Subject: Robot arm for our assembly benches

Hello,

We run benches where people and machines hand small parts to each other, and we need a six-axis collaborative robot arm with a camera at its wrist. It will pick parts from trays, look at them and place them, two shifts a day, with no fence. We plan on 1,000 arms a year.

The arm should reach 900 mm and carry 4 kg, gripper included. It is at full stretch only briefly, for the far tray. It should return to a taught place within 0.1 mm, turn every joint at 150°/s or more, and turn base and tool at least 240° each way. Two people move it between benches, so it must stay under 25 kg.

Our pedestals have a round plate of 200 mm, with four M10 threads on a 156 mm circle. Two 6 mm pins stand 160 mm apart, on a line midway between the bolts. Grippers fit ISO 9409-1-50-4-M6 and have M8 plugs; they need 24 V at 1 A.

Our control box gives 48 V DC, typically 220 W and at most 1,300 W, and talks EtherCAT. No cable may run outside the arm. The camera needs its own light. Operators teach by leading the arm by hand, so they need buttons near the tool, and a status light there.

The halls are at 5 to 40 °C, with dust and splashes: IP54. ISO 10218-1 and ISO/TS 15066 apply. If the power fails, the arm must stay up with its load.

The builder is a machinery maker with a machine shop and assembly benches. Everything is put together by hand, without an assembly line, and tools for the large parts must suit 1,000 arms a year.

Regards,
Production engineering

**Design reasoning**

**What the far tray asks of the shoulder**

The worst case is the arm held out level with 4 kg. I choose 429 mm from shoulder to elbow, 411.5 mm from elbow to wrist and another 106 mm to the tool's axis, together 946.5 mm. That covers the 900 mm.

With estimated link masses, the shoulder holds (7.3 × 0.215 + 3.4 × 0.63 + 1.6 × 0.84 + 6.7 × 0.946) × 9.81 = 112 Nm. The last 6.7 kg are the second wrist, the end module and the load. The same sum gives the elbow about 47 Nm and the first wrist joint about 7 Nm. The base joint turns about a vertical axis, so it only accelerates the arm, but its bearing carries the whole tilt.

**Six joints, two sizes**

Motors in the base with belts to the wrist would keep the arm light, but the belts would have to pass every axis beside the cables. I put a complete drive into each joint instead, as a unit that can be built and tested on a bench.

One size for all six would be simplest. But large units in the wrist weigh about 2.4 kg more each, which adds 2.4 × (0.84 + 0.84 + 0.946) × 9.81 = 62 Nm at the shoulder. The total of 174 Nm is over the 157 Nm peak of the large reducer. So there are three large and three small joints with the same layout, and 3,000 of each a year.

Each housing has its output on one axis and a neck at a right angle to it. The upper arm stands 146 mm to the side of the base axis, and the forearm steps back to 16.3 mm. The tubes then pass each other with about 28 mm between them, so the elbow can fold to 155°. A forearm in line with the upper arm would need a fork and would fold less. A hand can still be caught in that gap, which is one more reason for the force limit. The squeeze there must be measured before release, and if it exceeds ISO/TS 15066, the tubes must stand further apart.

**Drive and measurement**

A planetary gear with 3 arcminutes of play would move the tool by 0.8 mm at 946 mm. I take strain wave reducers, size 25 and size 17, each with a crossed roller bearing that also carries the link. The flexspline is held and the circular spline drives, so the ratio is 101.

| | Large | Small |
|---|---|---|
| Reducer, mean / peak | 108 / 157 Nm | 39 / 54 Nm |
| Motor, lasting | 1.5 Nm | 0.55 Nm |
| The same at the joint, before losses | 152 Nm | 56 Nm |
| Joint speed | 180°/s | 225°/s |

At 180°/s the large motor turns at 3,030 rpm. Stretched out, the arm has an inertia of about 9 kg·m², so the base joint's 157 Nm brings it to full speed in about 0.2 s. The shoulder has only 45 Nm left over its load there, and lifts more slowly.

An absolute 19-bit encoder sits on the output side. One step is 360°/524,288, or 0.011 mm at the tool. A second encoder on the motor shaft serves the motor control.

**Holding without current**

A spring-applied friction brake needs a magnet that pulls against its full clamping force whenever the arm runs. I use a catch pin that rises between the teeth of a thin ratchet. A small solenoid holds it down through a lever, against springs of a few newtons.

A rigid ratchet would stop the rotor with a blow, so it slips between two linings. Their torque is 2 × 0.35 × 140 N × 18.25 mm = 1.8 Nm, which is 181 Nm at the joint against the 112 Nm load. The small ones slip at 59 Nm. The price is a short drop: three teeth stand 120° apart, so a large joint can sink 120° / 101 = 1.2° before the catch meets one, and a small joint with two teeth 1.8°. A hand may lie under the tool, and a free drop of 20 mm would strike it at √(2 × 9.81 × 0.02) = 0.6 m/s. So every stop and every power failure cuts the brake coils first and the drives 0.5 s later. In between, each drive lets its own joint down at 4°/s, under the force limit, until the catch bears. That takes 1.8° / 4 = 0.45 s at most, and the shoulder moves the tool at 66 mm/s, or 110 mm/s together with the elbow and the first wrist joint. A drive that has itself failed, or blown its fuse, can't do this: its joint still drops freely onto the catch. That risk stays open: the shoulder needs a brake that grips at any angle, which isn't in the model yet.

The current for this comes from a capacitor module of 0.5 F in the base. Between 48 and 36 V it gives 0.5 × 0.5 × (48² − 36²) = 252 J, and the typical 220 W take 110 J in 0.5 s. It charges at 1 A in 24 s, so the control box must wait 30 s after switching on, and have the drives test the module, before it frees a brake. A hand that holds the tool up for the whole 0.5 s then bears up to 112 / 0.946 = 118 N, though without a blow. The tests of contact force must cover that.

**Cables through the middle**

A tube fixed in the output flange runs through each joint, with a bore of 19 mm in the large ones and 12 mm in the small ones. The 48 V pair, the bus lead and the camera lead pass through it. At 1,300 W the pair carries 27 A, so it is AWG 14, and the base connector is rated 30 A. The leads plug from joint to joint and lie loose, with a slack loop in the base, so that a twist spreads over a whole run.

**Closing the links**

Axial bolts between closed housings would need outside flanges or a way in for the spanner. I let a spigot of one link enter a socket of the next, Ø104 or Ø74, and clamp them with 16 or 10 radial M3 screws. A dowel clocks them, and a rubber band covers the heads. Liquid gasket seals the joint face, a lip seal the turning gap, and a foam ring the cap.

**Making a thousand**

Housings, tubes, elbow and base are A356, gravity die cast. Housings, tubes and elbow need sand cores, because their hollows widen behind the seams, so a steel core can't be drawn out. Pressure casting can't use such cores, and its large tools don't suit this volume. The upper arm's 4.5 mm wall is the thinnest that fills over its length. At the waist, 157 Nm gives only 6 MPa (section modulus 25,200 mm³), where A356 bears about 60 MPa in fatigue.

Output flanges and input covers are turned from 6061, since their seats decide how the joint runs. Brake plates are cut from sheet, the caps are moulded in PC-ABS, and the 24 guide pins of each arm are cold headed. Reducers, motors, bearings, encoders, solenoids and the capacitor module are bought.

**The tool end**

A camera on a bracket would need an outside cable. Mine sits in a pod on the end module, with its lead inside and a ring lamp round the lens. The end module also holds the release button, two M8 sockets and a light ring, and two more buttons sit on the pod. The pod's front stands 53 mm past the tool flange. A gripper must therefore stay within 46 mm of the tool's axis on that side until it is past the camera.

**Building and servicing**

The stator is bonded into the housing. Reducer, input cover, motor shaft and rotor follow as one unit from the output side, then the flange with its cable tube. Brake, encoders and boards go in from the cap side. The joints are then joined from the base outward, with the harness fed through before each seam closes. The capacitor module is bonded to the base's cover, and plugged in before the cover goes on from below. In the wrist the 48 V plug goes through the bare tube first, and slit grommets follow last. For service, three or four screws free a cap. Behind it are the boards, the plugs and a screw on which a finger can release the brake.

**Check against the brief**

- Reach 900 mm: met, 946.5 mm from the shoulder axis to the tool axis.
- Payload 4 kg: met for brief stretches, with 112 Nm against a peak of 157 Nm, if the load's centre lies on the tool's axis and the tool points down. Missed for a lasting hold at full stretch, where the reducer's mean limit is 108 Nm; that would take a stronger reducer.
- Two shifts a day: not shown. The life of reducers and bearings must be worked out from the benches' cycle.
- Return within 0.1 mm: to be tested.
- 150°/s: met, 180 and 225°/s.
- 240° each way at base and tool: met, 270°. The limits are in software, without hard stops. The leads' life in twisting is to be tested.
- Under 25 kg: met on estimated masses, 22.7 kg; the first arm must be weighed.
- Pedestal: met, the foot is Ø180 with the given bolts and pins. Its two round H7 holes leave the pins' spacing almost no play, so one should become a slot.
- Tool flange and M8 sockets: met, with four M6 on Ø50, a boss of Ø63 h8 and two sockets. 24 V at 1 A: met, 1.5 A.
- 48 V: met. EtherCAT: built in, but the link is to be tested. 220 W typical and the 1,300 W limit, which the box must share out among the axes: to be tested.
- No outside cable, lit camera, buttons and status light: met. How lightly the arm follows a leading hand, against its gear friction, is to be tested.
- IP54, and 5 to 40 °C: to be tested, above all the bands' grip when warm and the solenoids' pull when hot.
- ISO 10218-1 and ISO/TS 15066: to be tested. Contact force is estimated from motor current, through gear friction, which is coarser than a torque sensor. The safety functions, software limits included, must be shown to reach the performance level that ISO 10218-1 asks.
- Staying up without power: met on torque, 181 against 112 Nm, but the shoulder's brake alone lets the tool sink up to 20 mm before it catches, and the elbow and the first wrist joint add 11 and 3 mm. The drives slow this on stored current, which is to be tested. If the shoulder's own drive fails, the drop is still free.
- 1,000 a year by hand: met in the choice of processes and bench-built units; assembly time is not costed.

The weakest spot is the base joint's seam. I estimate that its friction holds about 180 Nm, no more than the brake's slip torque. The output seams of shoulder and elbow are no stronger. All three need more screws before release: 24 instead of 16 would hold 180 × 24 / 16 = 270 Nm. The first ones must be tested for slip.

design.py (build123d, millimetres) builds the pieces and their assembly, and ends with product, the parts list, where each made piece names the folder of its shop programs. Its other words: bodies: what moves as one, the first standing still; joins: how the copies of a body hold; joints: a tree, each at 0 in the pose drawn; flexible: thin and springy; couples: gears, screws, belts and cables; followers: pushed along until they touch; springs: their two ends; cables: drawn only; order: each copy with the way it comes from, and how far; show: about six seconds of the product at work; stands: false if it is held, hung or bolted down; mounted: what a wall, door or bench holds; yearly: how many are made in a year; spec: the ratings, loads, sizes and flows of such a product; drives: what moves each axis; tools: tool points with their payload; unit: two parts of one bought reducer or screw; tolerances: datums, sizes and fits that matter, by piece. Part 1 of 3:

FILE: design.py
"""Six-axis collaborative arm, 900 mm reach, 4 kg payload, with a camera at the wrist."""

import functools
import math
from types import SimpleNamespace

from build123d import *


# ---------------------------------------------------------------- Skeleton and pose
shoulder_height = 145.2
upper_arm_length = 429
forearm_length = 411.5
upper_arm_y = 146  # the upper arm lies behind J1,
forearm_y = 16.3  # and the forearm steps forward again
wrist_offset = 106  # along J4 to J5, and along J5 to J6
tool_length = 113.2  # from J5 to the tool flange's face
upper_arm_angle = 21.2  # above +x
forearm_angle = 165

# ---------------------------------------------------------------- The two joint sizes
# A joint's z runs from its output to its cap, x along its neck; the origin is where both axes cross.
LARGE = SimpleNamespace(
    name="Large",
    # skin
    seam_r=58, foot_r=58.5, belly_r=61.5, top_r=59, top=83, out=-70, neck=76, crotch=7,
    trim_low=(35, 0.53), trim_high=(46.5, 0.39),  # the slanted edges: height on the axis, rise a mm toward the neck
    cap_edge=5, dish_r=46, cap_notch=7, cap_screw_r=53.5, cap_screws=(45, 135, 225, 315), post=35,
    wall=4, sleeve_r=48.5, ledge=8,  # the cored housing: skin, the sleeve round the stator, and the ledge over the reducer
    # spigot and socket between two links
    spigot_r=52, spigot_bore=45.5, seam_screws=16, milled_band=[-0.024, 0.012],  # a milled spigot's diameter, under and over its size
    # strain wave reducer, size 25
    reducer_r=55, reducer=24, race_r=45, brim_r=44, spline_r=42.5, pilot_r=32.5, screw=4,
    reducer_screw_r=51, reducer_screw_length=35, flange_screw_r=38.5, flange_screw_length=12,
    flange=6, cover=4, relief=1, flange_ring_r=34.25, cover_ring_r=46.25, bearing=(30, 47, 9), washer=1,
    # motor and shafts
    stator_r=44, stator=30, rotor_r=26, rotor=20, shaft_r=18, shaft_bore=12, end_bore=13, hub_length=18, tube_r=11, tube_bore=9.5, web=6.5,
    # brake, encoders and boards
    ratchet_bore=16, flats=30.4, groove_r=15.4, clip=1.5, clip_width=2.3, clutch_r=20, clutch_force=140, wave_strip=0.5, wave_free=5.8, pivot_x=-49, plunger_x=-36,
    teeth=(60, 180, 300), ring_plate=(23, 36),  # the ratchet's angles; inner and outer radius
    lug_r=45.5, lugs=(62, 112, 248, 298), ring_r=22.5, ring_bearing=(25, 32, 4), lead_angle=-24,
    board_r=51, chord=37, board_gap=15, slot_y=15, blade=6.3, blade_pitch=5, blade_legs=4.5, header=15, motor_plug=(13.5, -23.5), motor_wire=2,
)
SMALL = SimpleNamespace(
    name="Small",
    seam_r=43, foot_r=43.4, belly_r=45.5, top_r=43.5, top=61, out=-54, neck=52, crotch=3.5,
    trim_low=(24, 0.51), trim_high=(31, 0.41),
    cap_edge=4, dish_r=31, cap_notch=6, cap_screw_r=37.5, cap_screws=(0, 120, 240), post=20,
    wall=3.2, sleeve_r=34, ledge=6.5,
    spigot_r=37, spigot_bore=31.5, seam_screws=10, milled_band=[-0.018, 0.014],
    # strain wave reducer, size 17
    reducer_r=40, reducer=16.5, race_r=32.5, brim_r=30, spline_r=31, pilot_r=22, screw=3,
    reducer_screw_r=37, reducer_screw_length=25, flange_screw_r=28, flange_screw_length=10,
    flange=4, cover=3, relief=0.8, flange_ring_r=23.75, cover_ring_r=32.75, bearing=(20, 32, 7), washer=0.8,
    stator_r=30, stator=20, rotor_r=18, rotor=14, shaft_r=12.5, shaft_bore=8.25, end_bore=8.5, hub_length=12, tube_r=7.5, tube_bore=6, web=6,
    ratchet_bore=11, flats=20.4, groove_r=10.6, clip=1.2, clip_width=2, clutch_r=14, clutch_force=65, wave_strip=0.35, wave_free=4.8, pivot_x=-34, plunger_x=-25,
    teeth=(45, 225), ring_plate=(17, 27.5),
    lug_r=31, lugs=(54, 90, 270, 306), ring_r=16.5, ring_bearing=(17, 23, 4), lead_angle=-28,
    board_r=36.5, chord=26.5, board_gap=10, slot_y=11, blade=2.8, blade_pitch=3.5, blade_legs=3, header=12, motor_plug=(-1, -16.2), motor_wire=1.4,
)

# Common to both sizes
fit, spigot_fit, cover_float = 0.02, 0.015, 0.05  # off the radius of a pilot, of a seam's spigot, and of the input cover's rim
press, light_press = 0.025, 0.015  # onto the radius of a pressed seat
bearing_fit = 0.005  # on the radius: the rear bearing sits so tight (K7), the front one so loose (H7)
lead_in = 0.5
lip = 1.1  # the bright edge of a socket
band, band_thickness = 8.2, 1.2
band_stretch = 0.0125  # a band's bore is moulded so much under its seat
spigot, seam_screw, seam_screw_length = 9, 3, 10  # the screws, at 1.4 Nm, clamp the socket onto the dry spigot
floor_r = 1  # the corner of an output flange's socket
seam_z = lip + band / 2  # the seam screws, from the joint face
seam_gap = 0.3  # between a band and the housing that turns beside it
rim_gap = 0.5  # round the output flange, inside the housing
seal_wall, seal_width, seal_grip = 1.5, 3, 0.25  # the lip seal: its seat beyond the reducer's, and how far its lip is drawn into the flange
pin_d, pin_length, pin_seat, pin_play = 2, 6, 3, 0.05  # the dowels that clock each seam and the camera
seam_pin_play = 0.1  # a seam's dowel leaves the centring to the spigot
shell = 2  # caps and trim rings
housing_wall = 5.5  # behind the trim ring
lip_play, lip_height = 0.3, 4  # the housing's lip, inside trim ring and cap
gasket, gasket_sheet, gasket_back, gasket_grip = 1.7, 2.5, 0.4, 0.2  # the gap under a cap, and the foam in it
dish_depth, notch_r, cap_boss_r = 2, 3.3, 4.5
reducer_screws, flange_screws = 12, 12
cord, ring_groove, ring_depth = 1.5, 2, 1.2  # O-rings and their grooves
lead_notch, lead_boss = 8, 3  # the motor's leads leave through a boss, which keys the stator in this notch
PITCH = {2: 0.4, 3: 0.5, 4: 0.7, 5: 0.8, 6: 1}
CLEARANCE = {2: 2.4, 3: 3.4, 4: 4.5, 5: 5.5, 10: 11}

# Brake, encoders and boards: heights above the brake's seat in the housing
sheet, lever_sheet, spring_squeeze = 2, 1.2, 0.2
slider_z, slider, slider_gap, brake_travel = 2.5, 4, 0.8, 3
slider_top = slider_z + slider
guide_d, guide_tenon, guide_head, guide_head_height, guide_play = 6, 4.6, 7, 1.2, 0.1
guide_angles = (42, 138, 222, 318)
spring_d, spring_wire, spring_pocket = 3.4, 0.25, (3.7, 3)
catch_d, catch_tenon, catch_height, catch_sink = 5, 3, 2.2, 4.6
catch_edge = 4.7  # from the catch's centre to the sliding plate's inner and outer edge: 1.5 times its hole
rivet_d, rivet_head, rivet_pad_r, lobe_r = 6.4, 0.9, 5, 4
# The slip clutch on the motor shaft: disc, wave spring, disc, lining, ratchet, lining, disc
clutch_z, clutch_disc, clutch_spring, lining, lining_friction = 4.2, 1, 3, 0.8, 0.35
ratchet_thickness, tooth_width = 1.2, 7
ratchet_z = clutch_z + 2 * clutch_disc + clutch_spring + lining
lining_z = (ratchet_z - lining, ratchet_z + ratchet_thickness)
disc_z = (clutch_z, lining_z[0] - clutch_disc, lining_z[1] + lining)
pivot_z, pivot_d, pivot_hole, pivot_head, pivot_groove, eye_r = 8, 2.3, 2.4, 3.6, 1.9, 3
clip_r, clip_thickness = 2.25, 0.5
ear_y, lever_play, lever_z = 8, 0.2, 12.6  # the outer faces of the ring plate's ears; the lever's underside
arm_y = ear_y + lever_play + lever_sheet / 2
pivot_grip = 2 * arm_y + lever_sheet + 0.1
lug_pad_r, lug_pad, lug_thread = 3.7, 1, 4.8
motor_ring_z, motor_ring_hub, motor_ring = disc_z[2] + clutch_disc, 1, 4
circlip_z, shaft_end_z = motor_ring_z + motor_ring_hub, 18.2
plate_standoff, plate_thickness, board_standoff, board_thickness = 17, 2, 6, 1.6
plate_z = sheet + plate_standoff
plate_top = plate_z + plate_thickness
output_ring_z, output_ring = plate_z, 5.5
drive_board_z = plate_top + board_standoff
motor_head, output_head, head_screw_y, head_hole, air_gap = (8, 16, 6), (10, 16, 3), 5.5, 2.2, 0.5  # the encoders' read heads; holes to ISO 273, fine
solenoid_r, solenoid_length, solenoid_stroke, solenoid_flange, solenoid_screw_y = 9.5, 21, 1, 1, 12
armature, armature_r, push_pin = (7, 18), 5, 1.5  # where it lies, pulled in; how far its hollow shaft then stands out at the back
plunger_r, plunger_flats, plunger_thread = (2.25, 3), 5, 8  # that shaft, at the front and at the back
setting_screw, lock_nut = (3, 30), (5.5, 1.5)  # thread and length; across its flats, and high
stud = 6  # of the standoffs
tube_end_z = drive_board_z + board_thickness + 2
lead_plug, clip_reach, plug_height = (4.4, 12), 6.5, 6.2  # the camera lead parts under each cap, in a clip on the control board's edge
link_size = (3.5, 13)  # the stacking connector between the two boards
power_wire, header_y, header_mouth = 2.4, 5.25, 5  # AWG 14, from flag plugs that leave their two-blade headers sideways; a blade bears 30 A (small: 20 A)
grommet_slit = 0.1

for j in (LARGE, SMALL):
    j.end = j.out + lip + band + seam_gap  # the housing's lower end
    j.band_r = j.seam_r - band_thickness
    j.seam_angles = [(k + 0.5) * 360 / j.seam_screws for k in range(j.seam_screws)]
    j.pin_r = j.spigot_r + 2.4
    j.floor = j.out + spigot + 0.5  # the socket's floor
    j.output = j.floor + j.flange  # the reducer's output face
    j.race = j.output + j.screw + 0.5  # the underside of its outer ring
    j.shoulder = j.race + j.reducer + j.cover
    j.pocket = j.floor + j.flange - 2  # the floor of the front bearing's pocket
    j.front_bearing = j.pocket + j.washer
    j.rear_bearing = j.shoulder - j.cover / 2 - j.bearing[2]
    j.hub_end = j.out + 2  # where the cable tube ends in the flange
    j.stator_top = j.shoulder + 0.5 + j.stator
    j.rotor_z = j.stator_top - (j.stator + j.rotor) / 2
    j.seat = j.stator_top + j.web  # the four pads on the sleeve, where the brake lies
    j.gallery = j.shoulder + j.ledge  # the floor of the hollow round the sleeve
    j.throat_r = j.stator_r - 2.5  # the motor's plug passes here
    j.cap_seat = j.top - j.cap_notch - shell
    j.ratchet_r, j.catch_r, j.tooth_r, j.nose_y, j.guide_r = [j.clutch_r + more for more in (1, slider_gap + catch_edge, 6, 8.5, 10.5)]
    j.head_x = j.ring_r + air_gap + motor_head[0] / 2
    j.output_ring_r = j.ring_r + motor_head[0] - output_head[0]
    j.control_board_z = drive_board_z + board_thickness + j.board_gap
    # Plugs on the boards, in the joint's x and y
    j.lead_plug_at = (j.chord / 2 + 0.7, clip_reach - j.slot_y, j.control_board_z + plug_height)
    j.clip_at = (j.lead_plug_at[0] - 3.5, *j.lead_plug_at[1:])
    j.link_at = (-10, j.tube_r + 14)
    j.power_plugs = [(j.tube_r + 9, side * header_y) for side in (1, -1)]  # toward the tube, and toward the neck
    j.brake_plug = (j.plunger_x + 1, solenoid_r + 10)
    j.bus_plugs = [(3, -j.slot_y - 3.5), (j.chord - 6, -j.slot_y - 5.3)]  # likewise
    j.encoder_plugs = [(7, j.slot_y + 3.5), (j.chord - 6.5, j.slot_y + 4.8)]  # output side, motor side

SIZES = {"Large": LARGE, "Small": SMALL}

# ---------------------------------------------------------------- Base
# Foot: four Ø11 holes for M10 on Ø156, and two Ø6 H7 locating holes
base_r, base_rim, base_top_r, base_height = 90, 4, 59.5, 68
base_wall, base_deck = 9, 10
bolt_r, bolt_angles, pocket_r, pocket_floor = 78, (45, 135, 225, 315), 14.5, 11
locating_r, locating_d, locating_depth = 80, 6, 8
base_pilot_r, base_bore_r, base_screw_r, base_screws = 26, 22, 36, 8
base_ring_height = shoulder_height + LARGE.out - base_height
inlet_z, inlet_thread, inlet_face, inlet_sink = 30, (20, 1.5), 28, 1.6  # the connector at the back
# The bottom cover and its gasket lie in two steps, each clear of the foot's pads: radius, pad round a bolt, pad round a locating hole, height
cover_seat, gasket_bed, recess_corner = (85.5, 11, 6, 3.5), (83.5, 19, 8, 4.5), 5.5
base_cover, base_gasket, base_gasket_width, cover_screw_r, base_dowel_r = 3, 1.5, 6, 62, 50
store_size, store_x, store_wire = (43, 53, 36), 33, 1.6  # the capacitor module on that cover, beside the harness's loop
cast_draft = 2

# ---------------------------------------------------------------- Arm tubes and elbow
elbow_neck = 60.5  # from J3 to the forearm's joint face
elbow_mouth = upper_arm_y + LARGE.out - forearm_y
elbow_fullness = (0.68, 0.66)  # how far the skin runs straight on from the mouth, and from the neck
elbow_wall, elbow_collar = 4, 5
# The tubes' walls are the thinnest that the melt fills over this length
UPPER = SimpleNamespace(size=LARGE, length=upper_arm_length - 2 * LARGE.neck, waist_r=45.5, quarter_r=50.5, wall=4.5, twist=0)
FORE = SimpleNamespace(size=SMALL, length=forearm_length - elbow_neck - SMALL.neck, waist_r=34, quarter_r=37.3, wall=4, twist=180)

# ---------------------------------------------------------------- End module, in J6's frame
drum_r, drum_end, drum_bore = 44, -99, 33
drum_relief = (39, -80, -59)  # the wider part of its bore: radius, from, to
light_ring, land_r = 3, 40
strip_width, strip_thickness, strip_angle = 2.7, 1.4, 155  # the LED strip behind the light ring runs so far each way
# Tool flange to ISO 9409-1-50-4-M6: boss Ø63 h8, recess Ø31.5 H7, four M6 on Ø50, two pin holes Ø6 H7
tool_r, tool_plate, tool_boss_r, tool_recess_r, tool_recess = 43.5, 5.5, 31.5, 15.75, 6
tool_circle_r, tool_thread_depth, tool_pin_d, tool_pin_angles = 25, 8, 6, (180, 90)
tool_pilot = 1.5
tool_screw_r, tool_screw_angles, tool_counterbore = 37.5, (35, 145, 215, 325), (6, 3)
dowel_r, dowel_angle, dowel_d, dowel_length, dowel_seat = 37, 110, 3, 8, 6
tool_post_r, tool_post_angles, tool_board_r = 20.5, (0, 112, 248), 31
tool_plugs = {"power": (15, 9), "bus": (9, -6), "digital": (8, 21), "analogue": (-1, 11.5), "release": (-3, -10.5),
              "point": (-12, 4.6), "grip": (-12, -4.6), "lamp": (-3, 0), "strip": (-19, -11.5)}  # on the tool board
tool_face = drum_end - light_ring
tool_board_z = tool_face + tool_pilot + board_standoff
free_angle, free_z, free_recess, button_thread, button_r = 240, -78, (15, 2), (10, 0.75), 6
socket_angles, socket_z, socket_recess, socket_thread = (72, 116), -72, (13, 1.2), (8, 0.5)  # M8 round sockets, IEC 61076-2-104
tongue_width, tongue, tongue_screw, tongue_thread, tongue_pin = 32, 10, (-38.5, 9), 6.6, (-37.5, 13)  # the camera's foot in the drum

# ---------------------------------------------------------------- Camera pod: origin on its axis, at its seam
pod_x, pod_wall, pod_fullness = -76, 2.5, 2.8
# rows: height, half thickness, half width
pod_dome = [(0, 29.5, 33), (11, 29, 32.4), (22, 27.8, 31), (31, 25.2, 28), (39, 20.6, 22.8), (44.5, 14.6, 16), (47.5, 8, 8.8), (48.6, 2.5, 2.7)]
pod_room = [(-1, 26.55, 30.05), (5, 26.3, 29.75), (11, 26, 29.4), (16.3, 25.55, 28.85), (21.5, 24.8, 28), (30, 22.4, 25.2), (37, 18.2, 20.4), (42, 12.6, 14), (44.6, 7, 7.8), (45.6, 2.2, 2.4)]
pod_length, pod_front = 64.5, (26, 29.5)
# The neck's rows: x, width, height. It blends into the dome, and meets the drum square, since a feather edge won't fill
pod_neck = [(12, 48, 41.5), (22, 44, 40), (27, 38, 38.5), (31, 36, 38), (35, 36, 38), (39, 36, 38)]
pod_screw, flute_r, flute_end, flute_draft = (20.5, 20), 5.3, 5, 1.2
pod_pin, pod_rib = (-21, 23), 2.5  # two dowels across the seam, each in a rib
diffuser_counterbore = (4.2, 1.2)
diffuser_lip, diffuser_lip_height, diffuser_play = 1.5, 2, 0.2  # its ring in the lamp's recess
lamp_hole, camera_size = 8, (25, 30, 32)
lens_x, lens_r, window_r, window_thickness = -3, 8, 10.5, 1
lamp_r, lamp_depth, lamp_draft, front_wall, diffuser = 20.5, 6, 3, 3, 2.5
camera_screw_y, diffuser_screw, lamp_lead = 12.5, (-10.5, 23.5), (13, 0)
channel_width, channel_depth = 9, 5  # the cable way through the neck
potting = (26.5, 35)  # where it is filled with silicone
camera_d, camera_lane = 3, (-0.8, 2.2)  # the leads in it: diameter, y and z
pair_d, pair_pitch, pair_z, pair_y = 0.8, 0.9, 1.5, {"point": 3.4, "grip": -3.2, "lamp": 1.6}
panel_z, panel_tilt, panel_size, panel_play = 10.5, 28, (41, 21), 0.03
pod_buttons = [(32.3, 13.5, 4), (24.1, 37.5, 38)]  # y and z on the dome, and the lean of the button's axis

# ================================================================ Helpers
X, Y, Z = Vector(1, 0, 0), Vector(0, 1, 0), Vector(0, 0, 1)
UP = (Align.CENTER, Align.CENTER, Align.MIN)
DOWN = (Align.CENTER, Align.CENTER, Align.MAX)
CUT = Mode.SUBTRACT


def sin(degrees):
    return math.sin(math.radians(degrees))


def cos(degrees):
    return math.cos(math.radians(degrees))


def tan(degrees):
    return math.tan(math.radians(degrees))


def polar(r, angle, z=0):
    return Vector(r * cos(angle), r * sin(angle), z)


def circle_of(r, angles, z=0):
    """Points on a bolt circle; a number stands for so many at even steps, off the x axis."""
    if isinstance(angles, int):
        angles = [(k + 0.5) * 360 / angles for k in range(angles)]
    return [polar(r, a, z) for a in angles]


def both_sides(at, z=0):
    """A point, and its mirror image across the x axis."""
    return [Vector(at[0], side * at[1], z) for side in (1, -1)]


def turned_over(points):
    return [Pos(p) * Rot(180, 0, 0) for p in points]


def radial(r, angle, z):
    """A place on a cylinder, with its z pointing outward."""
    return Rot(0, 0, angle) * Pos(r, 0, z) * Rot(0, 90, 0)


def half(*corners):
    """A half section to revolve about z. A corner is (r, z), or (r, z, size) with a chamfer, or with a radius if negative."""
    with BuildSketch(Plane.XZ) as sketch:
        Polygon(*[c[:2] for c in corners], align=None)
        for r, z, size in [c for c in corners if len(c) == 3]:
            corner = sketch.vertices().sort_by_distance((r, z, 0))[0]
            if size > 0:
                chamfer(corner, size)
            else:
                fillet(corner, -size)
    return sketch.sketch


def ring(inner, outer, low, high):
    return half((inner, low), (outer, low), (outer, high), (inner, high))


def drill(d, depth):
    """A hole down from each current place."""
    Cylinder(d / 2, depth, align=DOWN, mode=CUT)


def tap(d, depth):
    """A blind thread down from each current place, with its core hole two pitches deeper."""
    drill(d, depth)
    drill(d - PITCH[d], depth + 2 * PITCH[d])


def ream(d, depth):
    """A blind H7 hole down from each current place, with the drilled hole a little deeper."""
    drill(d, depth)
    drill(d - 0.2, depth + 0.6)


def countersink(d, depth):
    """A clearance hole for an ISO 10642 screw, down from each current place."""
    drill(CLEARANCE[d], depth)
    with Locations((0, 0, 0.05)):
        Cone(CLEARANCE[d] / 2 - 0.1, 1.12 * d + 0.05, 1.12 * d + 0.15 - CLEARANCE[d] / 2, align=DOWN, mode=CUT)


def drafted_slot(at, angle, r, length, low, high, draft):
    """A prism with a round end at "at" that runs outward at angle; it widens from low to high by draft."""
    with BuildPart() as prism:
        for z in (low, high):
            wide = 2 * (r + abs(z - low) * tan(draft))
            with BuildSketch(Plane(Vector(at[0], at[1], z) + polar(length / 2, angle))):
                SlotCenterToCenter(length, wide, rotation=angle)
        loft()
    return prism.part


def rail_sections(rail, count, around=36):
    """Closed sections across a family of cubic curves; rail(angle) gives the four poles of one."""
    poles = [rail(360 * k / around) for k in range(around)]
    sections = []
    for t in [k / (count - 1) for k in range(count)]:
        points = [a * (1 - t) ** 3 + b * 3 * t * (1 - t) ** 2 + c * 3 * t * t * (1 - t) + d * t ** 3 for a, b, c, d in poles]
        sections.append(Wire([Edge.make_spline(points, periodic=True, parameters=list(range(around + 1)))]))
    return sections


# ================================================================ The seam between two links
def seam_places(j, r):
    """The radial screws, from the joint face."""
    return [radial(r, a, seam_z) for a in j.seam_angles]


def spigot_section(j, root):
    """The male half of a seam; it stands on z = 0 and reaches root into its link."""
    r = j.spigot_r - spigot_fit
    return half((j.spigot_bore, -root), (r, -root), (r, spigot, lead_in), (j.spigot_bore, spigot, lead_in))


def seam_pin(j):
    """The dowel stands in the joint face beside the spigot."""
    return Pos(j.pin_r, 0, 0)


def pin_hole(play=pin_play):
    """For the free end of a dowel, down from each current place."""
    drill(pin_d + play, pin_length - pin_seat + 0.5)


def tap_spigot(j, face):
    with Locations(*[face * place for place in seam_places(j, j.spigot_r)]):
        drill(seam_screw, j.spigot_r - j.spigot_bore + 1)
    with Locations(face * seam_pin(j)):
        ream(pin_d, pin_seat)


def drill_socket(j, face):
    with Locations(*[face * place for place in seam_places(j, j.band_r)]):
        countersink(seam_screw, j.band_r - j.spigot_r + 1)
    with Locations(face * seam_pin(j) * Rot(180, 0, 0)):
        pin_hole(seam_pin_play)


def make_band(j):
    """Rubber, stretched over the seam screws. Drawn as it is moulded: fitted, it stands out by as much as its bore here lies inside the seat"""
    with BuildPart() as hoop:
        revolve(ring(j.band_r * (1 - band_stretch), j.seam_r, 0, band), Axis.Z)
    return hoop.part


# ================================================================ Joint housing, trim ring and cap
def skin_r(j, z):
    """The barrel's radius above its belly."""
    return j.belly_r + (j.top_r - j.belly_r) * z / j.top


def cone(j, inset, low=-5, high=None):
    """The upper barrel, less inset all round."""
    high = j.top + 5 if high is None else high
    return half((0, low), (skin_r(j, low) - inset, low), (skin_r(j, high) - inset, high), (0, high))


def slant(edge, lift=0):
    """The plane of a slanted edge."""
    return Plane(origin=(0, 0, edge[0] + lift), x_dir=(1, 0, edge[1]), z_dir=(-edge[1], 0, 1))


def neck_face(j):
    return Plane(origin=X * j.neck, x_dir=Z, z_dir=X).location


def boss_top(j, angle):
    """Cap screws on the neck's side go straight into the housing, the others into posts."""
    return j.cap_seat if cos(angle) > 0 else j.cap_seat - j.post


@functools.cache
def barrel(name):
    j = SIZES[name]
    with BuildPart() as body:
        with BuildSketch(Plane.XZ):
            with BuildLine():
                Polyline((j.foot_r, j.end), (0, j.end), (0, j.top), (j.top_r, j.top), (j.belly_r, 0))
                TangentArc((j.belly_r, 0), (j.foot_r, j.end), tangent=(j.belly_r - j.top_r, -j.top))
            make_face()
        revolve(axis=Axis.Z)
    return body.part.solid().rotate(Axis.Z, 180)  # its seam away from the neck


@functools.cache
def neck_blend(name):
    """The neck: it leaves its round face straight, and lands along an oval just under the barrel's skin."""
    j = SIZES[name]
    wrap, sink = 88, 0.6

    def rail(angle):
        angle += 265
        start = Vector(j.neck, j.seam_r * cos(angle), j.seam_r * sin(angle))
        turn, z = wrap * cos(angle), (j.seam_r + j.crotch + 1) * sin(angle)
        r = (skin_r(j, z) if z > 0 else skin_r(j, z) - (skin_r(j, j.end) - j.foot_r) * (z / j.end) ** 2) - sink
        land = polar(r, turn, z)
        along = (polar(r * math.radians(-turn), turn + 90) - Z * z).normalized()
        reach = (start - land).length
        lift = polar(0.12, turn)  # it meets the barrel at a few degrees
        return start, start - X * 0.45 * (j.neck - land.X), land + (along + lift) * 0.28 * reach, land

    sections = rail_sections(rail, 9)
    inner = rail_sections(lambda a: [Vector(-8, 10 * cos(a + 265), 10 * sin(a + 265))] * 4, 2)[0]
    faces = Shell.make_loft(sections).faces() + Shell.make_loft([sections[-1], inner], ruled=True).faces()
    return Solid(Shell([*faces, Face(sections[0]), Face(inner)])).fix()


@functools.cache
def housing_skin(name):
    """The housing's outside, solid, up to the lip that carries trim ring and cap."""
    j = SIZES[name]
    with BuildPart() as skin:
        add(barrel(name))
        add(neck_blend(name))
        split(bisect_by=Plane.XY.offset(j.end), keep=Keep.TOP)
        split(bisect_by=slant(j.trim_low), keep=Keep.BOTTOM)
        add(housing_lip(j))
    return skin.part


def housing_lip(j):
    with BuildPart() as stub:
        revolve(cone(j, shell + lip_play), Axis.Z)
        split(bisect_by=slant(j.trim_high, lip_height), keep=Keep.BOTTOM)
    return stub.part


def cap_bosses(j, stock=0):
    with BuildPart() as bosses:
        for angle in j.cap_screws:
            with Locations(polar(j.cap_screw_r, angle, boss_top(j, angle) + stock)):
                Cylinder(cap_boss_r, 16 + stock, align=DOWN)
        revolve(cone(j, shell + lip_play + 0.2), Axis.Z, mode=Mode.INTERSECT)
    return bosses.part


def lug_pads(j, stock=0):
    with BuildPart() as pads:
        with Locations(*circle_of(j.lug_r, j.lugs, j.seat + stock)):
            Cylinder(2.8, lug_pad + stock + 1, align=DOWN)
    return pads.part


def lead_way(j):
    with BuildPart() as notch:
        with Locations(polar(j.throat_r, j.lead_angle, j.seat)):
            Cylinder(lead_notch / 2, j.web + 0.5, align=DOWN)
    return notch.part


def cored_room(j, stock=0):
    """The room under the cap, a gallery round the stator's sleeve, and the hollow of the neck"""
    wide, bore, far = j.seam_r - j.wall, j.spigot_bore - stock, j.neck + spigot + 5
    with BuildPart() as room:
        revolve(cone(j, j.wall, j.gallery), Axis.Z)
        split(bisect_by=slant(j.trim_low, -3), keep=Keep.BOTTOM)
        revolve(cone(j, housing_wall, j.gallery), Axis.Z)
        with Locations(neck_face(j) * Pos(0, 0, -j.neck)):
            add(Solid.revolve(half((0, j.seam_r / 2), (wide, j.seam_r / 2, -3), (wide, j.neck - 6, -3), (bore, j.neck - 1 + 5 * stock / (wide - j.spigot_bore)), (bore, far), (0, far)).face(), 360, Axis.Z))
        # The walls of reducer and stator stay
        revolve(half((0, j.end), (j.reducer_r + 3.5, j.end), (j.reducer_r + 3.5, j.gallery), (j.sleeve_r, j.gallery, -1.5), (j.sleeve_r, j.seat - lug_pad), (0, j.seat - lug_pad)), Axis.Z, mode=CUT)
    return room.part


def make_housing(j):
    with BuildPart() as housing:
        add(housing_skin(j.name))
        with Locations(neck_face(j)):
            add(Solid.revolve(spigot_section(j, 1).face(), 360, Axis.Z))
        add(cored_room(j), mode=CUT)
        add(lead_way(j), mode=CUT)
        add(cap_bosses(j))
        add(lug_pads(j))
        # Bored: seats of lip seal, reducer and stator
        seal_r, seal_z = j.reducer_r + seal_wall, j.end + seal_width
        revolve(half((0, j.end - 1), (seal_r + 1.3, j.end - 1), (seal_r, j.end + 0.3), (seal_r, seal_z), (j.reducer_r, seal_z, lead_in), (j.reducer_r, j.shoulder),
                     (j.stator_r, j.shoulder, lead_in), (j.stator_r, j.stator_top), (j.throat_r, j.stator_top), (j.throat_r, j.seat + 1), (0, j.seat + 1)), Axis.Z, mode=CUT)
        with Locations(*turned_over(circle_of(j.reducer_screw_r, reducer_screws, j.shoulder))):
            drill(j.screw, j.ledge + 1)
        with Locations(*circle_of(j.lug_r, j.lugs, j.seat)):
            tap(3, lug_thread)
        with Locations(*[polar(j.cap_screw_r, a, boss_top(j, a)) for a in j.cap_screws]):
            tap(3, 7)
        tap_spigot(j, neck_face(j))
    return housing.part


def make_trim_ring(j):
    with BuildPart() as hoop:
        revolve(cone(j, 0), Axis.Z)
        revolve(cone(j, shell), Axis.Z, mode=CUT)
        split(bisect_by=slant(j.trim_low), keep=Keep.TOP)
        split(bisect_by=slant(j.trim_high), keep=Keep.BOTTOM)
    return hoop.part


def gasket_place(j):
    """In the middle of the gap. The barrel tapers, so the slanted ring's centre lies a little behind its axis."""
    plane, taper = slant(j.trim_high, gasket / 2), (j.belly_r - j.top_r) / j.top
    return plane.location * Pos(-skin_r(j, plane.origin.Z) * taper * j.trim_high[1] * math.hypot(1, j.trim_high[1]), 0, -gasket_sheet / 2)


def gasket_edges(j):
    """Half axes of its outer and its inner edge."""
    radii = [skin_r(j, j.trim_high[0] + gasket / 2) - inset for inset in (gasket_back, shell + lip_play + gasket_grip)]
    return [(r * math.hypot(1, j.trim_high[1]), r) for r in radii]


def make_cap_gasket(j):
    """Closed-cell foam, drawn free. The cap squeezes it by 0.9, twice what casting, trim ring and cap stray together"""
    outer, inner = gasket_edges(j)
    with BuildPart() as seal:
        with BuildSketch():
            Ellipse(*outer)
            Ellipse(*inner, mode=CUT)
        extrude(amount=gasket_sheet)
    return seal.part


def cap_outside(j):
    """The cap as a solid: rounded rim, shallow dish, and a notch for each screw."""
    with BuildPart() as cap:
        revolve(half((0, 0), (j.belly_r, 0), (j.top_r, j.top, -j.cap_edge), (j.dish_r + 2.5, j.top), (j.dish_r - 1.5, j.top - dish_depth), (0, j.top - dish_depth)), Axis.Z)
        split(bisect_by=slant(j.trim_high, gasket), keep=Keep.TOP)
        for angle in j.cap_screws:
            add(drafted_slot(tuple(polar(j.cap_screw_r, angle)), angle, notch_r, 12, j.cap_seat + shell, j.top + 1, 2), mode=CUT)
        with Locations(*circle_of(j.cap_screw_r, j.cap_screws, j.top)):
            drill(CLEARANCE[3], j.top - j.cap_seat)
    return cap.part


def cap_room(j):
    under = j.top - dish_depth - shell
    with BuildPart() as room:
        revolve(half((0, 0), (j.belly_r - shell, 0), (skin_r(j, j.top - shell) - shell, j.top - shell, shell - j.cap_edge),
                     (j.dish_r + 3, j.top - shell), (j.dish_r - 1, under), (0, under)), Axis.Z)
        for angle in j.cap_screws:
            add(drafted_slot(tuple(polar(j.cap_screw_r, angle)), angle, notch_r + 1.6, 12, j.cap_seat, j.top + 1, 2), mode=CUT)
    return room.part


def make_cap(j):
    with BuildPart() as cap:
        add(cap_outside(j))
        add(cap_room(j), mode=CUT)
    return cap.part


# ================================================================ Base
def base_cone_r(z):
    return base_r + (base_top_r - base_r) * (z - base_rim) / (base_height - base_rim)


def inlet_place(sink=inlet_sink):
    """The connector's seat, square to the cone at the back."""
    lean = math.degrees(math.atan((base_r - base_top_r) / (base_height - base_rim)))
    return Pos(0, base_cone_r(inlet_z), inlet_z) * Rot(lean - 90, 0, 0) * Pos(0, 0, -sink)


def base_outside(stock=0):
    with BuildPart() as base:
        revolve(half((0, -stock), (base_r + (base_rim + stock) * tan(cast_draft), -stock), (base_r, base_rim, -3),
                     (base_cone_r(base_height + stock), base_height + stock), (0, base_height + stock)), Axis.Z)
        for angle in bolt_angles:
            pocket = drafted_slot(tuple(polar(bolt_r, angle)), angle, pocket_r, 30, pocket_floor, base_height + 5, cast_draft).solid()
            add(pocket.fillet(2, pocket.faces().sort_by(Axis.Z)[0].edges()), mode=CUT)
    return base.part


def base_room():
    """The hollow under the deck, round the bolt pockets and the locating bosses"""
    inset, under = base_wall * 1.1, base_height - base_deck
    with BuildPart() as room:
        revolve(half((0, -5), (base_r - inset + 0.5, -5), (base_r - inset, base_rim), (base_cone_r(under) - inset, under, -4), (0, under)), Axis.Z)
        for angle in bolt_angles:
            add(drafted_slot(tuple(polar(bolt_r, angle)), angle, pocket_r + base_wall - 1, 30, -6, base_height, cast_draft), mode=CUT)
        for angle in (0, 180):
            add(drafted_slot(tuple(polar(locating_r, angle)), angle, gasket_bed[2] + 3, 20, -6, base_height, cast_draft), mode=CUT)
    return room.part


def recess_outline(step, inset=0):
    """A step of the recess under the base"""
    r, bolt_pad, locating_pad, _ = step
    with BuildSketch() as outline:
        Circle(r - inset)
        for pad, radius, angles in ((bolt_pad, bolt_r, bolt_angles), (locating_pad, locating_r, (0, 180))):
            with PolarLocations(radius, len(angles), start_angle=angles[0]):
                Circle(pad + inset, mode=CUT)
        fillet([v for v in outline.vertices() if math.hypot(v.X, v.Y) > r - inset - 0.01], recess_corner)
    return outline.sketch


def cover_screws(z):
    return turned_over(circle_of(cover_screw_r, bolt_angles, z))


def make_base_cover():
    """Closes the base from below, half a millimetre clear of the floor"""
    with BuildPart() as cover:
        extrude(recess_outline(cover_seat, 0.3), amount=base_cover)
        with Locations(*cover_screws(0)):
            countersink(3, base_cover)
    return cover.part


def make_base_gasket():
    """Closed-cell foam, drawn free; the cover squeezes it by a third"""
    with BuildPart() as seal:
        with BuildSketch():
            add(recess_outline(gasket_bed, 0.3))
            add(recess_outline(gasket_bed, base_gasket_width), mode=CUT)
        extrude(amount=base_gasket)
    return seal.part


def make_base():
    with BuildPart() as base:
        add(base_outside())
        add(base_room(), mode=CUT)
        revolve(half((0, base_height - base_deck - 1), (base_pilot_r, base_height - base_deck - 1), (base_pilot_r, base_height), (0, base_height)), Axis.Z, mode=CUT)
        with Locations(*circle_of(bolt_r, bolt_angles, pocket_floor)):
            drill(CLEARANCE[10], pocket_floor)
        with Locations(*circle_of(base_screw_r, base_screws, base_height)):
            drill(5, base_deck + 1)
        with Locations(*turned_over(circle_of(locating_r, (0, 180)))):
            ream(locating_d, locating_depth)
        with Locations((base_dowel_r, 0, base_height)):
            ream(dowel_d, dowel_seat)
        for step in (cover_seat, gasket_bed):
            extrude(recess_outline(step), amount=step[3], mode=CUT)
        with Locations(*cover_screws(cover_seat[3])):
            tap(3, 6)
        with Locations(inlet_place()):
            Cylinder(inlet_face / 2, 5, align=UP, mode=CUT)
            drill(inlet_thread[0], 2 * base_wall)
    return base.part


def make_base_ring():
    """The bright ring on the base; J1's output flange goes over its spigot."""
    j, top, r = LARGE, base_ring_height, LARGE.spigot_r - spigot_fit
    with BuildPart() as collar:
        revolve(half((base_bore_r, -3, lead_in), (base_pilot_r - fit, -3, lead_in), (base_pilot_r - fit, 0), (j.seam_r, 0, 0.3), (j.seam_r, top), (r, top),
                     (r, top + spigot, lead_in), (j.spigot_bore, top + spigot, lead_in), (j.spigot_bore, top), (base_bore_r, top, lead_in)), Axis.Z)
        with Locations(*circle_of(base_screw_r, base_screws, top)):
            drill(CLEARANCE[5], top)
        with Locations(*turned_over([X * base_dowel_r])):
            drill(dowel_d + pin_play, dowel_length - dowel_seat + 0.5)
        tap_spigot(j, Pos(0, 0, top))
    return collar.part


# ================================================================ Arm tubes and elbow
def tube_waist(arm, inset, start):
    """The waisted line of a tube, between its two ends."""
    r, low = arm.size.seam_r, lip + band
    span = arm.length - 2 * low
    rows = [(r, low), (arm.quarter_r, low + span / 4), (arm.waist_r, arm.length / 2), (arm.quarter_r, arm.length - low - span / 4), (r, arm.length - low)]
    curve = Edge.make_spline([Vector(x - inset, z) for x, z in rows])
    return curve.trim((start - low) / span, 1 - (start - low) / span) if start > low else curve


def tube_outside(arm, stock=0):
    j, low = arm.size, lip + band
    if stock:
        end = [(j.seam_r, low), (j.seam_r + stock, low - stock), (j.seam_r + stock, -stock), (0, -stock)]
    else:
        end = [(j.seam_r, low), (j.band_r, low), (j.band_r, lip), (j.seam_r, lip), (j.seam_r, 0), (0, 0)]
    with BuildPart() as tube:
        with BuildSketch(Plane.XZ):
            with BuildLine():
                add(tube_waist(arm, 0, low))
                Polyline(*end, *[(r, arm.length - z) for r, z in reversed(end)])
            make_face()
        revolve(axis=Axis.Z)
    return tube.part


def tube_room(arm, stock=0):
    """A socket at each end, and an even wall between them"""
    j, deep = arm.size, spigot + 0.5
    waist = tube_waist(arm, arm.wall, deep + 14)
    first = waist.start_point()
    if stock:
        end = [(first.X, first.Y), (j.spigot_r - 2, deep + 3), (j.spigot_r - 2, -10), (0, -10)]
    else:
        end = [(first.X, first.Y), (j.spigot_r - 2, deep + 3), (j.spigot_r - 2, deep), (j.spigot_r, deep), (j.spigot_r, lead_in), (j.spigot_r + lead_in, 0), (0, 0)]
    with BuildPart() as room:
        with BuildSketch(Plane.XZ):
            with BuildLine():
                add(waist)
                Polyline(*end, *[(r, arm.length - z) for r, z in reversed(end)])
            make_face()
        revolve(axis=Axis.Z)
    return room.part


def tube_faces(arm):
    """Both joint faces, each with z into the tube."""
    return Location(), Pos(0, 0, arm.length) * Rot(0, 0, arm.twist) * Rot(180, 0, 0)


def make_arm_tube(arm):
    with BuildPart() as tube:
        add(tube_outside(arm))
        add(tube_room(arm), mode=CUT)
        for face in tube_faces(arm):
            drill_socket(arm.size, face)
    return tube.part


@functools.cache
def elbow_bend(wall, collar):
    """From the round mouth on J3 (along z) to the smaller neck toward the forearm (along x)."""

    def rail(angle):
        angle += 5
        mouth = polar(LARGE.seam_r - wall, angle, elbow_mouth - collar)
        neck = Vector(elbow_neck - collar, (SMALL.seam_r - wall) * sin(angle), (SMALL.seam_r - wall) * cos(angle))
        return mouth, mouth - Z * elbow_fullness[0] * (mouth.Z - neck.Z), neck - X * elbow_fullness[1] * (neck.X - mouth.X), neck

    return Solid.make_loft(rail_sections(rail, 13))


def elbow_faces():
    return Pos(0, 0, elbow_mouth), Plane(origin=X * elbow_neck, x_dir=Z, z_dir=X).location


def make_elbow():
    with BuildPart() as elbow:
        add(elbow_bend(0, 0))
        add(elbow_bend(elbow_wall, elbow_collar), mode=CUT)
        for j, face in zip((LARGE, SMALL), elbow_faces()):
            with Locations(face):
                add(Solid.revolve(spigot_section(j, 1).face(), 360, Axis.Z))
                drill(2 * j.spigot_bore, elbow_collar + 1)
            tap_spigot(j, face)
    return elbow.part


# ================================================================ End module
def make_drum():
    j, r = SMALL, SMALL.spigot_r - spigot_fit
    with BuildPart() as drum:
        revolve(half((j.spigot_bore, j.out + spigot, lead_in), (r, j.out + spigot, lead_in), (r, j.out), (drum_r, j.out, 1), (drum_r, drum_end, 0.3),
                     (land_r, drum_end), (land_r, tool_face, 0.3), (drum_bore, tool_face, lead_in), (drum_bore, drum_relief[2]), (j.spigot_bore, drum_relief[2])), Axis.Z)
        revolve(ring(drum_bore - 1, *drum_relief), Axis.Z, mode=CUT)
        tap_spigot(j, Pos(0, 0, j.out))
        # The notch for the camera's foot
        with Locations((-drum_r, 0, drum_end + tongue)):
            Box(2 * drum_r - 40, tongue_width + 0.2, 20, align=DOWN, mode=CUT)
        with Locations(*turned_over(tongue_screws(drum_end + tongue))):
            tap(3, tongue_thread)
        with Locations(*turned_over(both_sides(tongue_pin, drum_end + tongue))):
            ream(pin_d, pin_seat)
        with Locations(*turned_over(circle_of(tool_screw_r, tool_screw_angles, tool_face))):
            tap(3, 7.5)
        with Locations(*turned_over([polar(dowel_r, dowel_angle, tool_face)])):
            ream(dowel_d, dowel_seat)
        for place, (d, _), (thread, _) in drum_ports():
            with Locations(place):
                Cylinder(d / 2, 5, align=UP, mode=CUT)
                drill(thread, drum_r - drum_bore + 2)
    return drum.part


def tongue_screws(z):
    return both_sides(tongue_screw, z)


def drum_ports():
    """Seat, recess and thread of the release button and of both tool sockets."""
    sockets = [(radial(drum_r - socket_recess[1], a, socket_z), socket_recess, socket_thread) for a in socket_angles]
    return [(radial(drum_r - free_recess[1], free_angle, free_z), free_recess, button_thread), *sockets]


def make_light_ring():
    """It spreads the light of the LED strip behind it."""
    with BuildPart() as lamp:
        revolve(ring(land_r + strip_thickness + 0.1, drum_r - 0.3, tool_face, drum_end - 0.1), Axis.Z)
    return lamp.part


def make_tool_flange():
    face, plate, inner = -tool_length, tool_face - tool_plate, tool_face + tool_pilot
    with BuildPart() as flange:
        revolve(half((0, face + tool_recess), (tool_recess_r, face + tool_recess), (tool_recess_r, face, lead_in), (tool_boss_r, face, lead_in), (tool_boss_r, plate),
                     (tool_r, plate, 2), (tool_r, tool_face, 0.3), (drum_bore - fit, tool_face), (drum_bore - fit, inner, lead_in), (0, inner)), Axis.Z)
        with Locations(*turned_over(circle_of(tool_circle_r, 4, face))):
            tap(6, tool_thread_depth)
        with Locations(*turned_over(circle_of(tool_circle_r, tool_pin_angles, face))):
            ream(tool_pin_d, tool_recess)
        with Locations(*turned_over(circle_of(tool_screw_r, tool_screw_angles, plate))):
            drill(*tool_counterbore)
            drill(CLEARANCE[3], tool_plate)
        with Locations(*circle_of(tool_post_r, tool_post_angles, inner)):
            tap(3, 7)
        with Locations(polar(dowel_r, dowel_angle, tool_face)):
            drill(dowel_d + pin_play, dowel_length - dowel_seat + 0.5)
    return flange.part


# ================================================================ Camera pod
def pod_section(z, a, b):
    """A rounded square, 2a thick and 2b wide."""
    points = []
    for angle in range(5, 365, 10):
        r = (abs(cos(angle)) ** pod_fullness + abs(sin(angle)) ** pod_fullness) ** (-1 / pod_fullness)
        points.append(Vector(a * r * cos(angle), b * r * sin(angle), z))
    return Wire([Edge.make_spline(points, periodic=True, parameters=list(range(37)))])


def pod_loft(rows):
    return Solid.make_loft([pod_section(*row) for row in rows], ruled=len(rows) == 2)


def pod_screws(z=0):
    return both_sides(pod_screw, z)


def panel_plane():
    """The button panel is let into the dome's far side along this plane's z."""
    return Plane(origin=(0, 0, panel_z), x_dir=(0, -sin(panel_tilt), cos(panel_tilt)), z_dir=(0, cos(panel_tilt), sin(panel_tilt)))


def panel_window():
    with BuildPart() as prism:
        with BuildSketch(panel_plane().offset(12)):
            SlotOverall(*panel_size)
        extrude(amount=30)
    return prism.part


def button_places():
    return [Pos(0, y, z) * Rot(lean - 90, 0, 0) for y, z, lean in pod_buttons]


def camera_head_outside(stock=0):
    """Dome, neck and the foot that lies in the drum's notch."""
    height = pod_dome[-1][0]
    with BuildPart() as neck:
        for x, wide, high in pod_neck:
            with BuildSketch(Plane.YZ.offset(x)) as outline:
                Trapezoid(wide, high, 87, align=(Align.CENTER, Align.MIN))
                fillet(outline.vertices().group_by(Axis.Y)[-1], 13)
        loft()
        with Locations((-pod_x, 0, 0)):
            Cone(drum_r + 0.15, drum_r + 0.15 + height * tan(1.5), height, align=UP, mode=CUT)
        with BuildSketch():
            with Locations((-pod_x - drum_r - 1, 0)):
                Rectangle(drum_r - drum_bore + 0.5, tongue_width - 0.2, align=(Align.MIN, Align.CENTER))
        extrude(amount=tongue + stock, taper=cast_draft)
    with BuildPart() as head:
        add(pod_loft(pod_dome))
        add(neck.part)
    return head.part


def cable_way(start, end):
    with BuildPart() as channel:
        with BuildSketch(Plane.YZ.offset(start)) as way:
            with Locations((0, -1)):
                Trapezoid(channel_width + 0.2, channel_depth + 1, 85, align=(Align.CENTER, Align.MIN))
            fillet(way.vertices().group_by(Axis.Y)[-1], 2)
        extrude(amount=end - start)
    return channel.part


def make_potting():
    """Silicone round the leads in the pod's foot: it keeps water out and takes their pull"""
    with BuildPart() as plug:
        add(cable_way(*potting))
        split(bisect_by=Plane.XY)
        with BuildSketch(Plane.YZ):
            with Locations(camera_lane):
                Circle(camera_d / 2)
            with Locations(*[(y + side * pair_pitch / 2, pair_z) for y in pair_y.values() for side in (1, -1)]):
                Circle(pair_d / 2)
        extrude(amount=potting[1], mode=CUT)
    return plug.part


def camera_head_room():
    """Hollow, with bosses for two screws and two dowels, and the cable way to the drum"""
    with BuildPart() as room:
        add(pod_loft(pod_room))
        for at in pod_screws():
            add(drafted_slot(tuple(at), math.copysign(45, at.Y), 4, 12, -2, 50, cast_draft), mode=CUT)
        for at in both_sides(pod_pin):
            add(drafted_slot(tuple(at), math.copysign(135, at.Y), pod_rib, 12, -2, 50, cast_draft), mode=CUT)
        add(cable_way(20, -pod_x - drum_bore))
    return room.part


def make_camera_head():
    with BuildPart() as head:
        add(camera_head_outside())
        add(camera_head_room(), mode=CUT)
        add(panel_window(), mode=CUT)
        with Locations(*turned_over(pod_screws())):
            tap(3, 7)
        with Locations(*[p - X * pod_x for p in tongue_screws(tongue)]):
            drill(CLEARANCE[3], tongue)
        with Locations(*[p - X * pod_x for p in tongue_screws(3.2)]):
            drill(6, 3.2)
        with Locations(*[p - X * pod_x for p in both_sides(tongue_pin, tongue)]):
            pin_hole()
        with Locations(*turned_over(both_sides(pod_pin))):
            ream(pin_d, pin_seat)
    return head.part


def in_panel(shape):
    return shape.moved(panel_plane().location.inverse())


def panel_outline():
    """The panel's edge, with draft, in its own frame."""
    with BuildPart() as prism:
        for z in (12, 42):
            with BuildSketch(Plane.XY.offset(z)):
                SlotOverall(*[size - 2 * (panel_play + (z - 22) * tan(0.6)) for size in panel_size])
        loft()
    return prism.part


def make_button_panel():
    with BuildPart() as panel:
        add(in_panel(pod_loft(pod_dome)))
        add(in_panel(pod_loft(pod_room)), mode=CUT)
        add(panel_outline(), mode=Mode.INTERSECT)
        with Locations(*[panel_plane().location.inverse() * place * Pos(0, 0, 1) for place in button_places()]):
            drill(button_thread[0], 7)
    return panel.part


def flute(at, more=0):
    """The groove that leads the driver to a screw of the pod; it widens toward the front, and its end is rounded."""
    groove = drafted_slot(tuple(at), math.copysign(45, at.Y), flute_r + more, 20, 2 if more else -flute_end, -pod_length - diffuser - 1, flute_draft).solid()
    return groove if more else groove.fillet(2, groove.faces().sort_by(Axis.Z)[-1].edges())


def camera_shell_outside():
    with BuildPart() as body:
        add(pod_loft([(-pod_length, *pod_front), pod_dome[0]]))
        for at in pod_screws():
            add(flute(at), mode=CUT)
        with Locations((lens_x, 0, -pod_length)):
            Cone(lamp_r, lamp_r - lamp_depth * tan(lamp_draft), lamp_depth, align=UP, mode=CUT)
    return body.part


def camera_shell_room():
    floor = lamp_depth + front_wall - pod_length
    a, b = [front + (rear - front) * (floor + pod_length) / pod_length - pod_wall for front, rear in zip(pod_front, pod_dome[0][1:])]
    with BuildPart() as room:
        add(pod_loft([(floor, a, b), (1, pod_dome[0][1] - pod_wall, pod_dome[0][2] - pod_wall)]))
        for at in pod_screws():
            add(flute(at, pod_wall), mode=CUT)
        for at in both_sides(pod_pin):
            add(drafted_slot(tuple(at), math.copysign(135, at.Y), pod_rib, 12, 2, -pod_length, cast_draft), mode=CUT)
    return room.part


def camera_screws(z):
    return both_sides((lens_x, camera_screw_y), z)

def make_camera_shell():
    wall = lamp_depth + front_wall - pod_length
    with BuildPart() as body:
        add(camera_shell_outside())
        add(camera_shell_room(), mode=CUT)
        with Locations(*pod_screws()):
            drill(CLEARANCE[3], flute_end)
        with Locations(*both_sides(pod_pin)):
            pin_hole()
        with Locations((lens_x, 0, wall)):  # H7, the pilot of the lens barrel
            drill(2 * lens_r, front_wall)
        with Locations((*lamp_lead, wall)):
            drill(lamp_hole, front_wall)
        with Locations(*camera_screws(wall)):
            drill(CLEARANCE[2], front_wall)
        with Locations(Pos(*diffuser_screw, -pod_length) * Rot(180, 0, 0)):
            tap(2, 5.5)
    return body.part


def diffuser_outside():
    a, b = pod_front
    with BuildPart() as plate:
        add(pod_loft([(-diffuser, a - 0.2, b - 0.2), (0, a, b)]))
        for at in pod_screws():
            add(flute(at).moved(Pos(0, 0, pod_length)), mode=CUT)
        with Locations((lens_x, 0, 0)):
            drill(2 * window_r - 3, diffuser)
        with Locations((lens_x, 0, window_thickness - diffuser)):
            drill(2 * window_r + 0.2, window_thickness)
    return plate.part


def make_diffuser():
    """The pod's pale front, through which the lamp shines. A lip in the lamp's recess centres it on the lens, and keeps it from turning on its screw."""
    outer, high, lean = lamp_r - diffuser_play, diffuser_lip_height, diffuser_lip_height * tan(lamp_draft)
    inner = outer - diffuser_lip
    with BuildPart() as plate:
        add(diffuser_outside())
        with Locations((lens_x, 0, 0)):
            add(Solid.revolve(half((inner, 0), (outer, 0), (outer - lean, high, lead_in), (inner + lean, high)).face(), 360, Axis.Z))
        with Locations(Pos(*diffuser_screw, -diffuser) * Rot(180, 0, 0)):
            drill(CLEARANCE[2], diffuser)
            drill(*diffuser_counterbore)
    return plate.part


# ================================================================ Inside a joint
def turned(*corners):
    with BuildPart() as piece:
        revolve(half(*corners), Axis.Z)
    return piece.part


def tube_hub_r(j):
    return j.tube_r + 3.5


def make_output_flange(j):
    """Socket for the next link, hard track for the lip seal, pilot for the reducer, and seats for the cable tube and for the front bearing, which slides on its wave washer."""
    seat, rim, top = j.bearing[1] / 2 + bearing_fit, j.reducer_r - rim_gap, j.front_bearing + j.bearing[2]
    with BuildPart() as flange:
        revolve(half((j.tube_r - 0.5, j.hub_end), (tube_hub_r(j), j.hub_end, lead_in), (tube_hub_r(j), j.floor), (j.spigot_r, j.floor, -floor_r), (j.spigot_r, j.out, lead_in),
                     (j.seam_r, j.out, 0.2), (j.seam_r, j.out + lip), (j.band_r, j.out + lip), (j.band_r, j.out + lip + band), (rim, j.out + lip + band),
                     (rim, j.output, 0.8), (j.pilot_r - fit, j.output), (j.pilot_r - fit, j.output + 3, lead_in),
                     (seat + 3, j.output + 3), (seat + 3, top, lead_in), (seat, top, lead_in), (seat, j.pocket), (j.tube_r - 0.5, j.pocket, 0.3)), Axis.Z)
        revolve(ring(j.flange_ring_r - ring_groove / 2, j.flange_ring_r + ring_groove / 2, j.output - ring_depth, j.output), Axis.Z, mode=CUT)
        with Locations(*circle_of(j.flange_screw_r, flange_screws, j.output)):
            drill(CLEARANCE[j.screw], j.flange)
        drill_socket(j, Pos(0, 0, j.out))
    return flange.part


def cover_relief(j):
    """Between these radii the cover stays clear of the flexspline's diaphragm."""
    return j.bearing[1] / 2 + 3.3, j.brim_r


def make_input_cover(j):
    """Closes the reducer's grease room and carries the rear bearing. It finds its centre on the turning wave generator before the screws are tightened."""
    seat, under, r = j.bearing[1] / 2 - bearing_fit, j.shoulder - j.cover, j.reducer_r - cover_float
    with BuildPart() as cover:
        revolve(half((seat, j.rear_bearing, lead_in), (seat + 3, j.rear_bearing, lead_in), (seat + 3, under), (r, under, 0.3), (r, j.shoulder, lead_in),
                     (seat - 1.6, j.shoulder, 0.3), (seat - 1.6, j.rear_bearing + j.bearing[2]), (seat, j.rear_bearing + j.bearing[2])), Axis.Z)
        revolve(ring(*cover_relief(j), under, under + j.relief), Axis.Z, mode=CUT)
        revolve(ring(j.cover_ring_r - ring_groove / 2, j.cover_ring_r + ring_groove / 2, under, under + ring_depth), Axis.Z, mode=CUT)
        with Locations(*circle_of(j.reducer_screw_r, reducer_screws, j.shoulder)):
            drill(CLEARANCE[j.screw], j.cover)
    return cover.part


def make_cable_tube(j):
    """Pressed into the output flange; it keeps the harness off the motor shaft and turns the output encoder, whose ring can be pulled off its light press seat."""
    seat, step, top = j.tube_r - 0.5, j.seat + output_ring_z, j.seat + tube_end_z
    with BuildPart() as tube:
        revolve(half((j.tube_bore, j.hub_end, 0.2), (seat + press, j.hub_end, 0.3), (seat + press, j.pocket), (j.tube_r, j.pocket), (j.tube_r, step), (seat + light_press, step),
                     (seat + light_press, step + output_ring), (seat - 0.1, step + output_ring + 0.5), (seat - 0.1, top, 0.3), (j.tube_bore, top, 0.2)), Axis.Z)
    return tube.part


def shaft_start(j):
    return j.rear_bearing + j.bearing[2]


def make_motor_shaft(j):
    """A sleeve on the wave generator's hub, with a seat for the rotor. Two flats drive the clutch's discs and the encoder ring, which one circlip holds."""
    low, hub, collar = shaft_start(j), j.bearing[0] / 2 - press, j.shaft_r + 1.5
    neck, clutch, end = j.bearing[0] / 2 + 1.8, j.seat + clutch_z, j.seat + shaft_end_z
    r, clip = j.ratchet_bore - 0.03, j.seat + circlip_z
    with BuildPart() as shaft:
        revolve(half((hub, low, 0.3), (neck, low, 0.2), (neck, j.rotor_z - 2), (collar, j.rotor_z - 2), (collar, j.rotor_z), (j.shaft_r - 0.03, j.rotor_z),
                     (j.shaft_r - 0.03, clutch, 0.3), (r, clutch), (r, clip), (j.groove_r, clip), (j.groove_r, clip + j.clip + 0.1), (r, clip + j.clip + 0.1),
                     (r, end, 0.3), (j.end_bore, end, 0.3), (j.end_bore, clutch - 2), (hub, clutch - 2)), Axis.Z)
        with Locations(*[(0, side * (j.flats / 2 + 2), clutch) for side in (1, -1)]):
            Box(2 * j.shaft_r, 4, end - clutch, align=UP, mode=CUT)
    return shaft.part


# ---------------------------------------------------------------- Brake: z from its seat in the housing
def keyed_bore(j, play):
    """For the motor shaft's end, with its two flats."""
    with BuildSketch() as bore:
        Circle(j.ratchet_bore + play)
        Rectangle(2 * j.shaft_r, j.flats + 2 * play, mode=Mode.INTERSECT)
    return bore.sketch


def make_clutch_disc(j):
    with BuildPart() as disc:
        with BuildSketch():
            Circle(j.clutch_r)
            add(keyed_bore(j, 0.1), mode=CUT)
        extrude(amount=clutch_disc)
    return disc.part


def make_ratchet(j):
    """It slips between two linings. The catch has only these few grams to stop: 0.12 J at full speed in a large joint.
    A gap then takes 5 ms (small: 6.3 ms) to pass, in which the catch rises through the teeth's whole thickness."""
    with BuildPart() as ratchet:
        with BuildSketch(Plane.XY.offset(ratchet_z)) as outline:
            with Locations(*[Rot(0, 0, angle) for angle in j.teeth]):
                Rectangle(j.tooth_r + 1, tooth_width, align=(Align.MIN, Align.CENTER))
            Circle(j.tooth_r, mode=Mode.INTERSECT)
            Circle(j.ratchet_r)
            fillet(outline.vertices(), 0.8)
            Circle(j.ratchet_bore + 0.1, mode=CUT)
        extrude(amount=ratchet_thickness)
    return ratchet.part


def noses(j, z=0):
    """Where the lever presses on the sliding plate; a spring stands under each."""
    return both_sides((0, j.nose_y), z)


def sliding_plate_outline(j):
    with BuildSketch() as outline:
        Circle(j.tooth_r)
        for angle in guide_angles:
            with Locations(polar(j.guide_r - 2, angle)):
                SlotCenterToCenter(4, guide_d + 4, rotation=angle)
        with Locations((j.catch_r, 0)):
            Circle(catch_edge)
        with Locations(*both_sides((0, j.nose_y - 2))):
            SlotCenterToCenter(4, 2 * lobe_r - 1, rotation=90)
        Circle(j.clutch_r + slider_gap, mode=CUT)
    return outline.sketch


def make_sliding_plate(j):
    """Thick, so that it runs straight on its four pins, and light, so that it falls in fast."""
    with BuildPart() as plate:
        with BuildSketch(Plane.XY.offset(slider_z)):
            add(sliding_plate_outline(j))
        extrude(amount=slider)
        with Locations(*circle_of(j.guide_r, guide_angles, slider_top)):
            drill(guide_d + guide_play, slider)
        with Locations(*turned_over(noses(j, slider_z))):
            drill(*spring_pocket)
        with Locations((j.catch_r, 0, slider_top)):
            drill(catch_tenon + guide_play, slider)
        with Locations((j.catch_r, 0, slider_z)):
            Cone(catch_sink / 2, 0, catch_sink / 2, align=UP, mode=CUT)
    return plate.part


def ring_plate_outline(j):
    """The part that stays flat: ring, a pad round each rivet, four lugs, and a tail that carries the ears."""
    with BuildSketch() as outline:
        Circle(j.ring_plate[1])
        with Locations(*circle_of(j.guide_r, guide_angles)):
            Circle(rivet_pad_r)
        for angle in j.lugs:
            with Locations(polar(j.lug_r / 2, angle)):
                SlotCenterToCenter(j.lug_r, 2 * lug_pad_r, rotation=angle)
        with Locations((j.pivot_x - eye_r, 0)):
            Rectangle(-j.pivot_x, 2 * (ear_y - 2 * sheet), align=(Align.MIN, Align.CENTER))
        Circle(j.ring_plate[0], mode=CUT)
        fillet([v for v in outline.vertices() if v.X > -j.guide_r and j.guide_r < math.hypot(v.X, v.Y) < j.lug_r - 1], 1.5)
        with Locations(*circle_of(j.lug_r, j.lugs)):
            Circle(CLEARANCE[3] / 2, mode=CUT)
    return outline.sketch
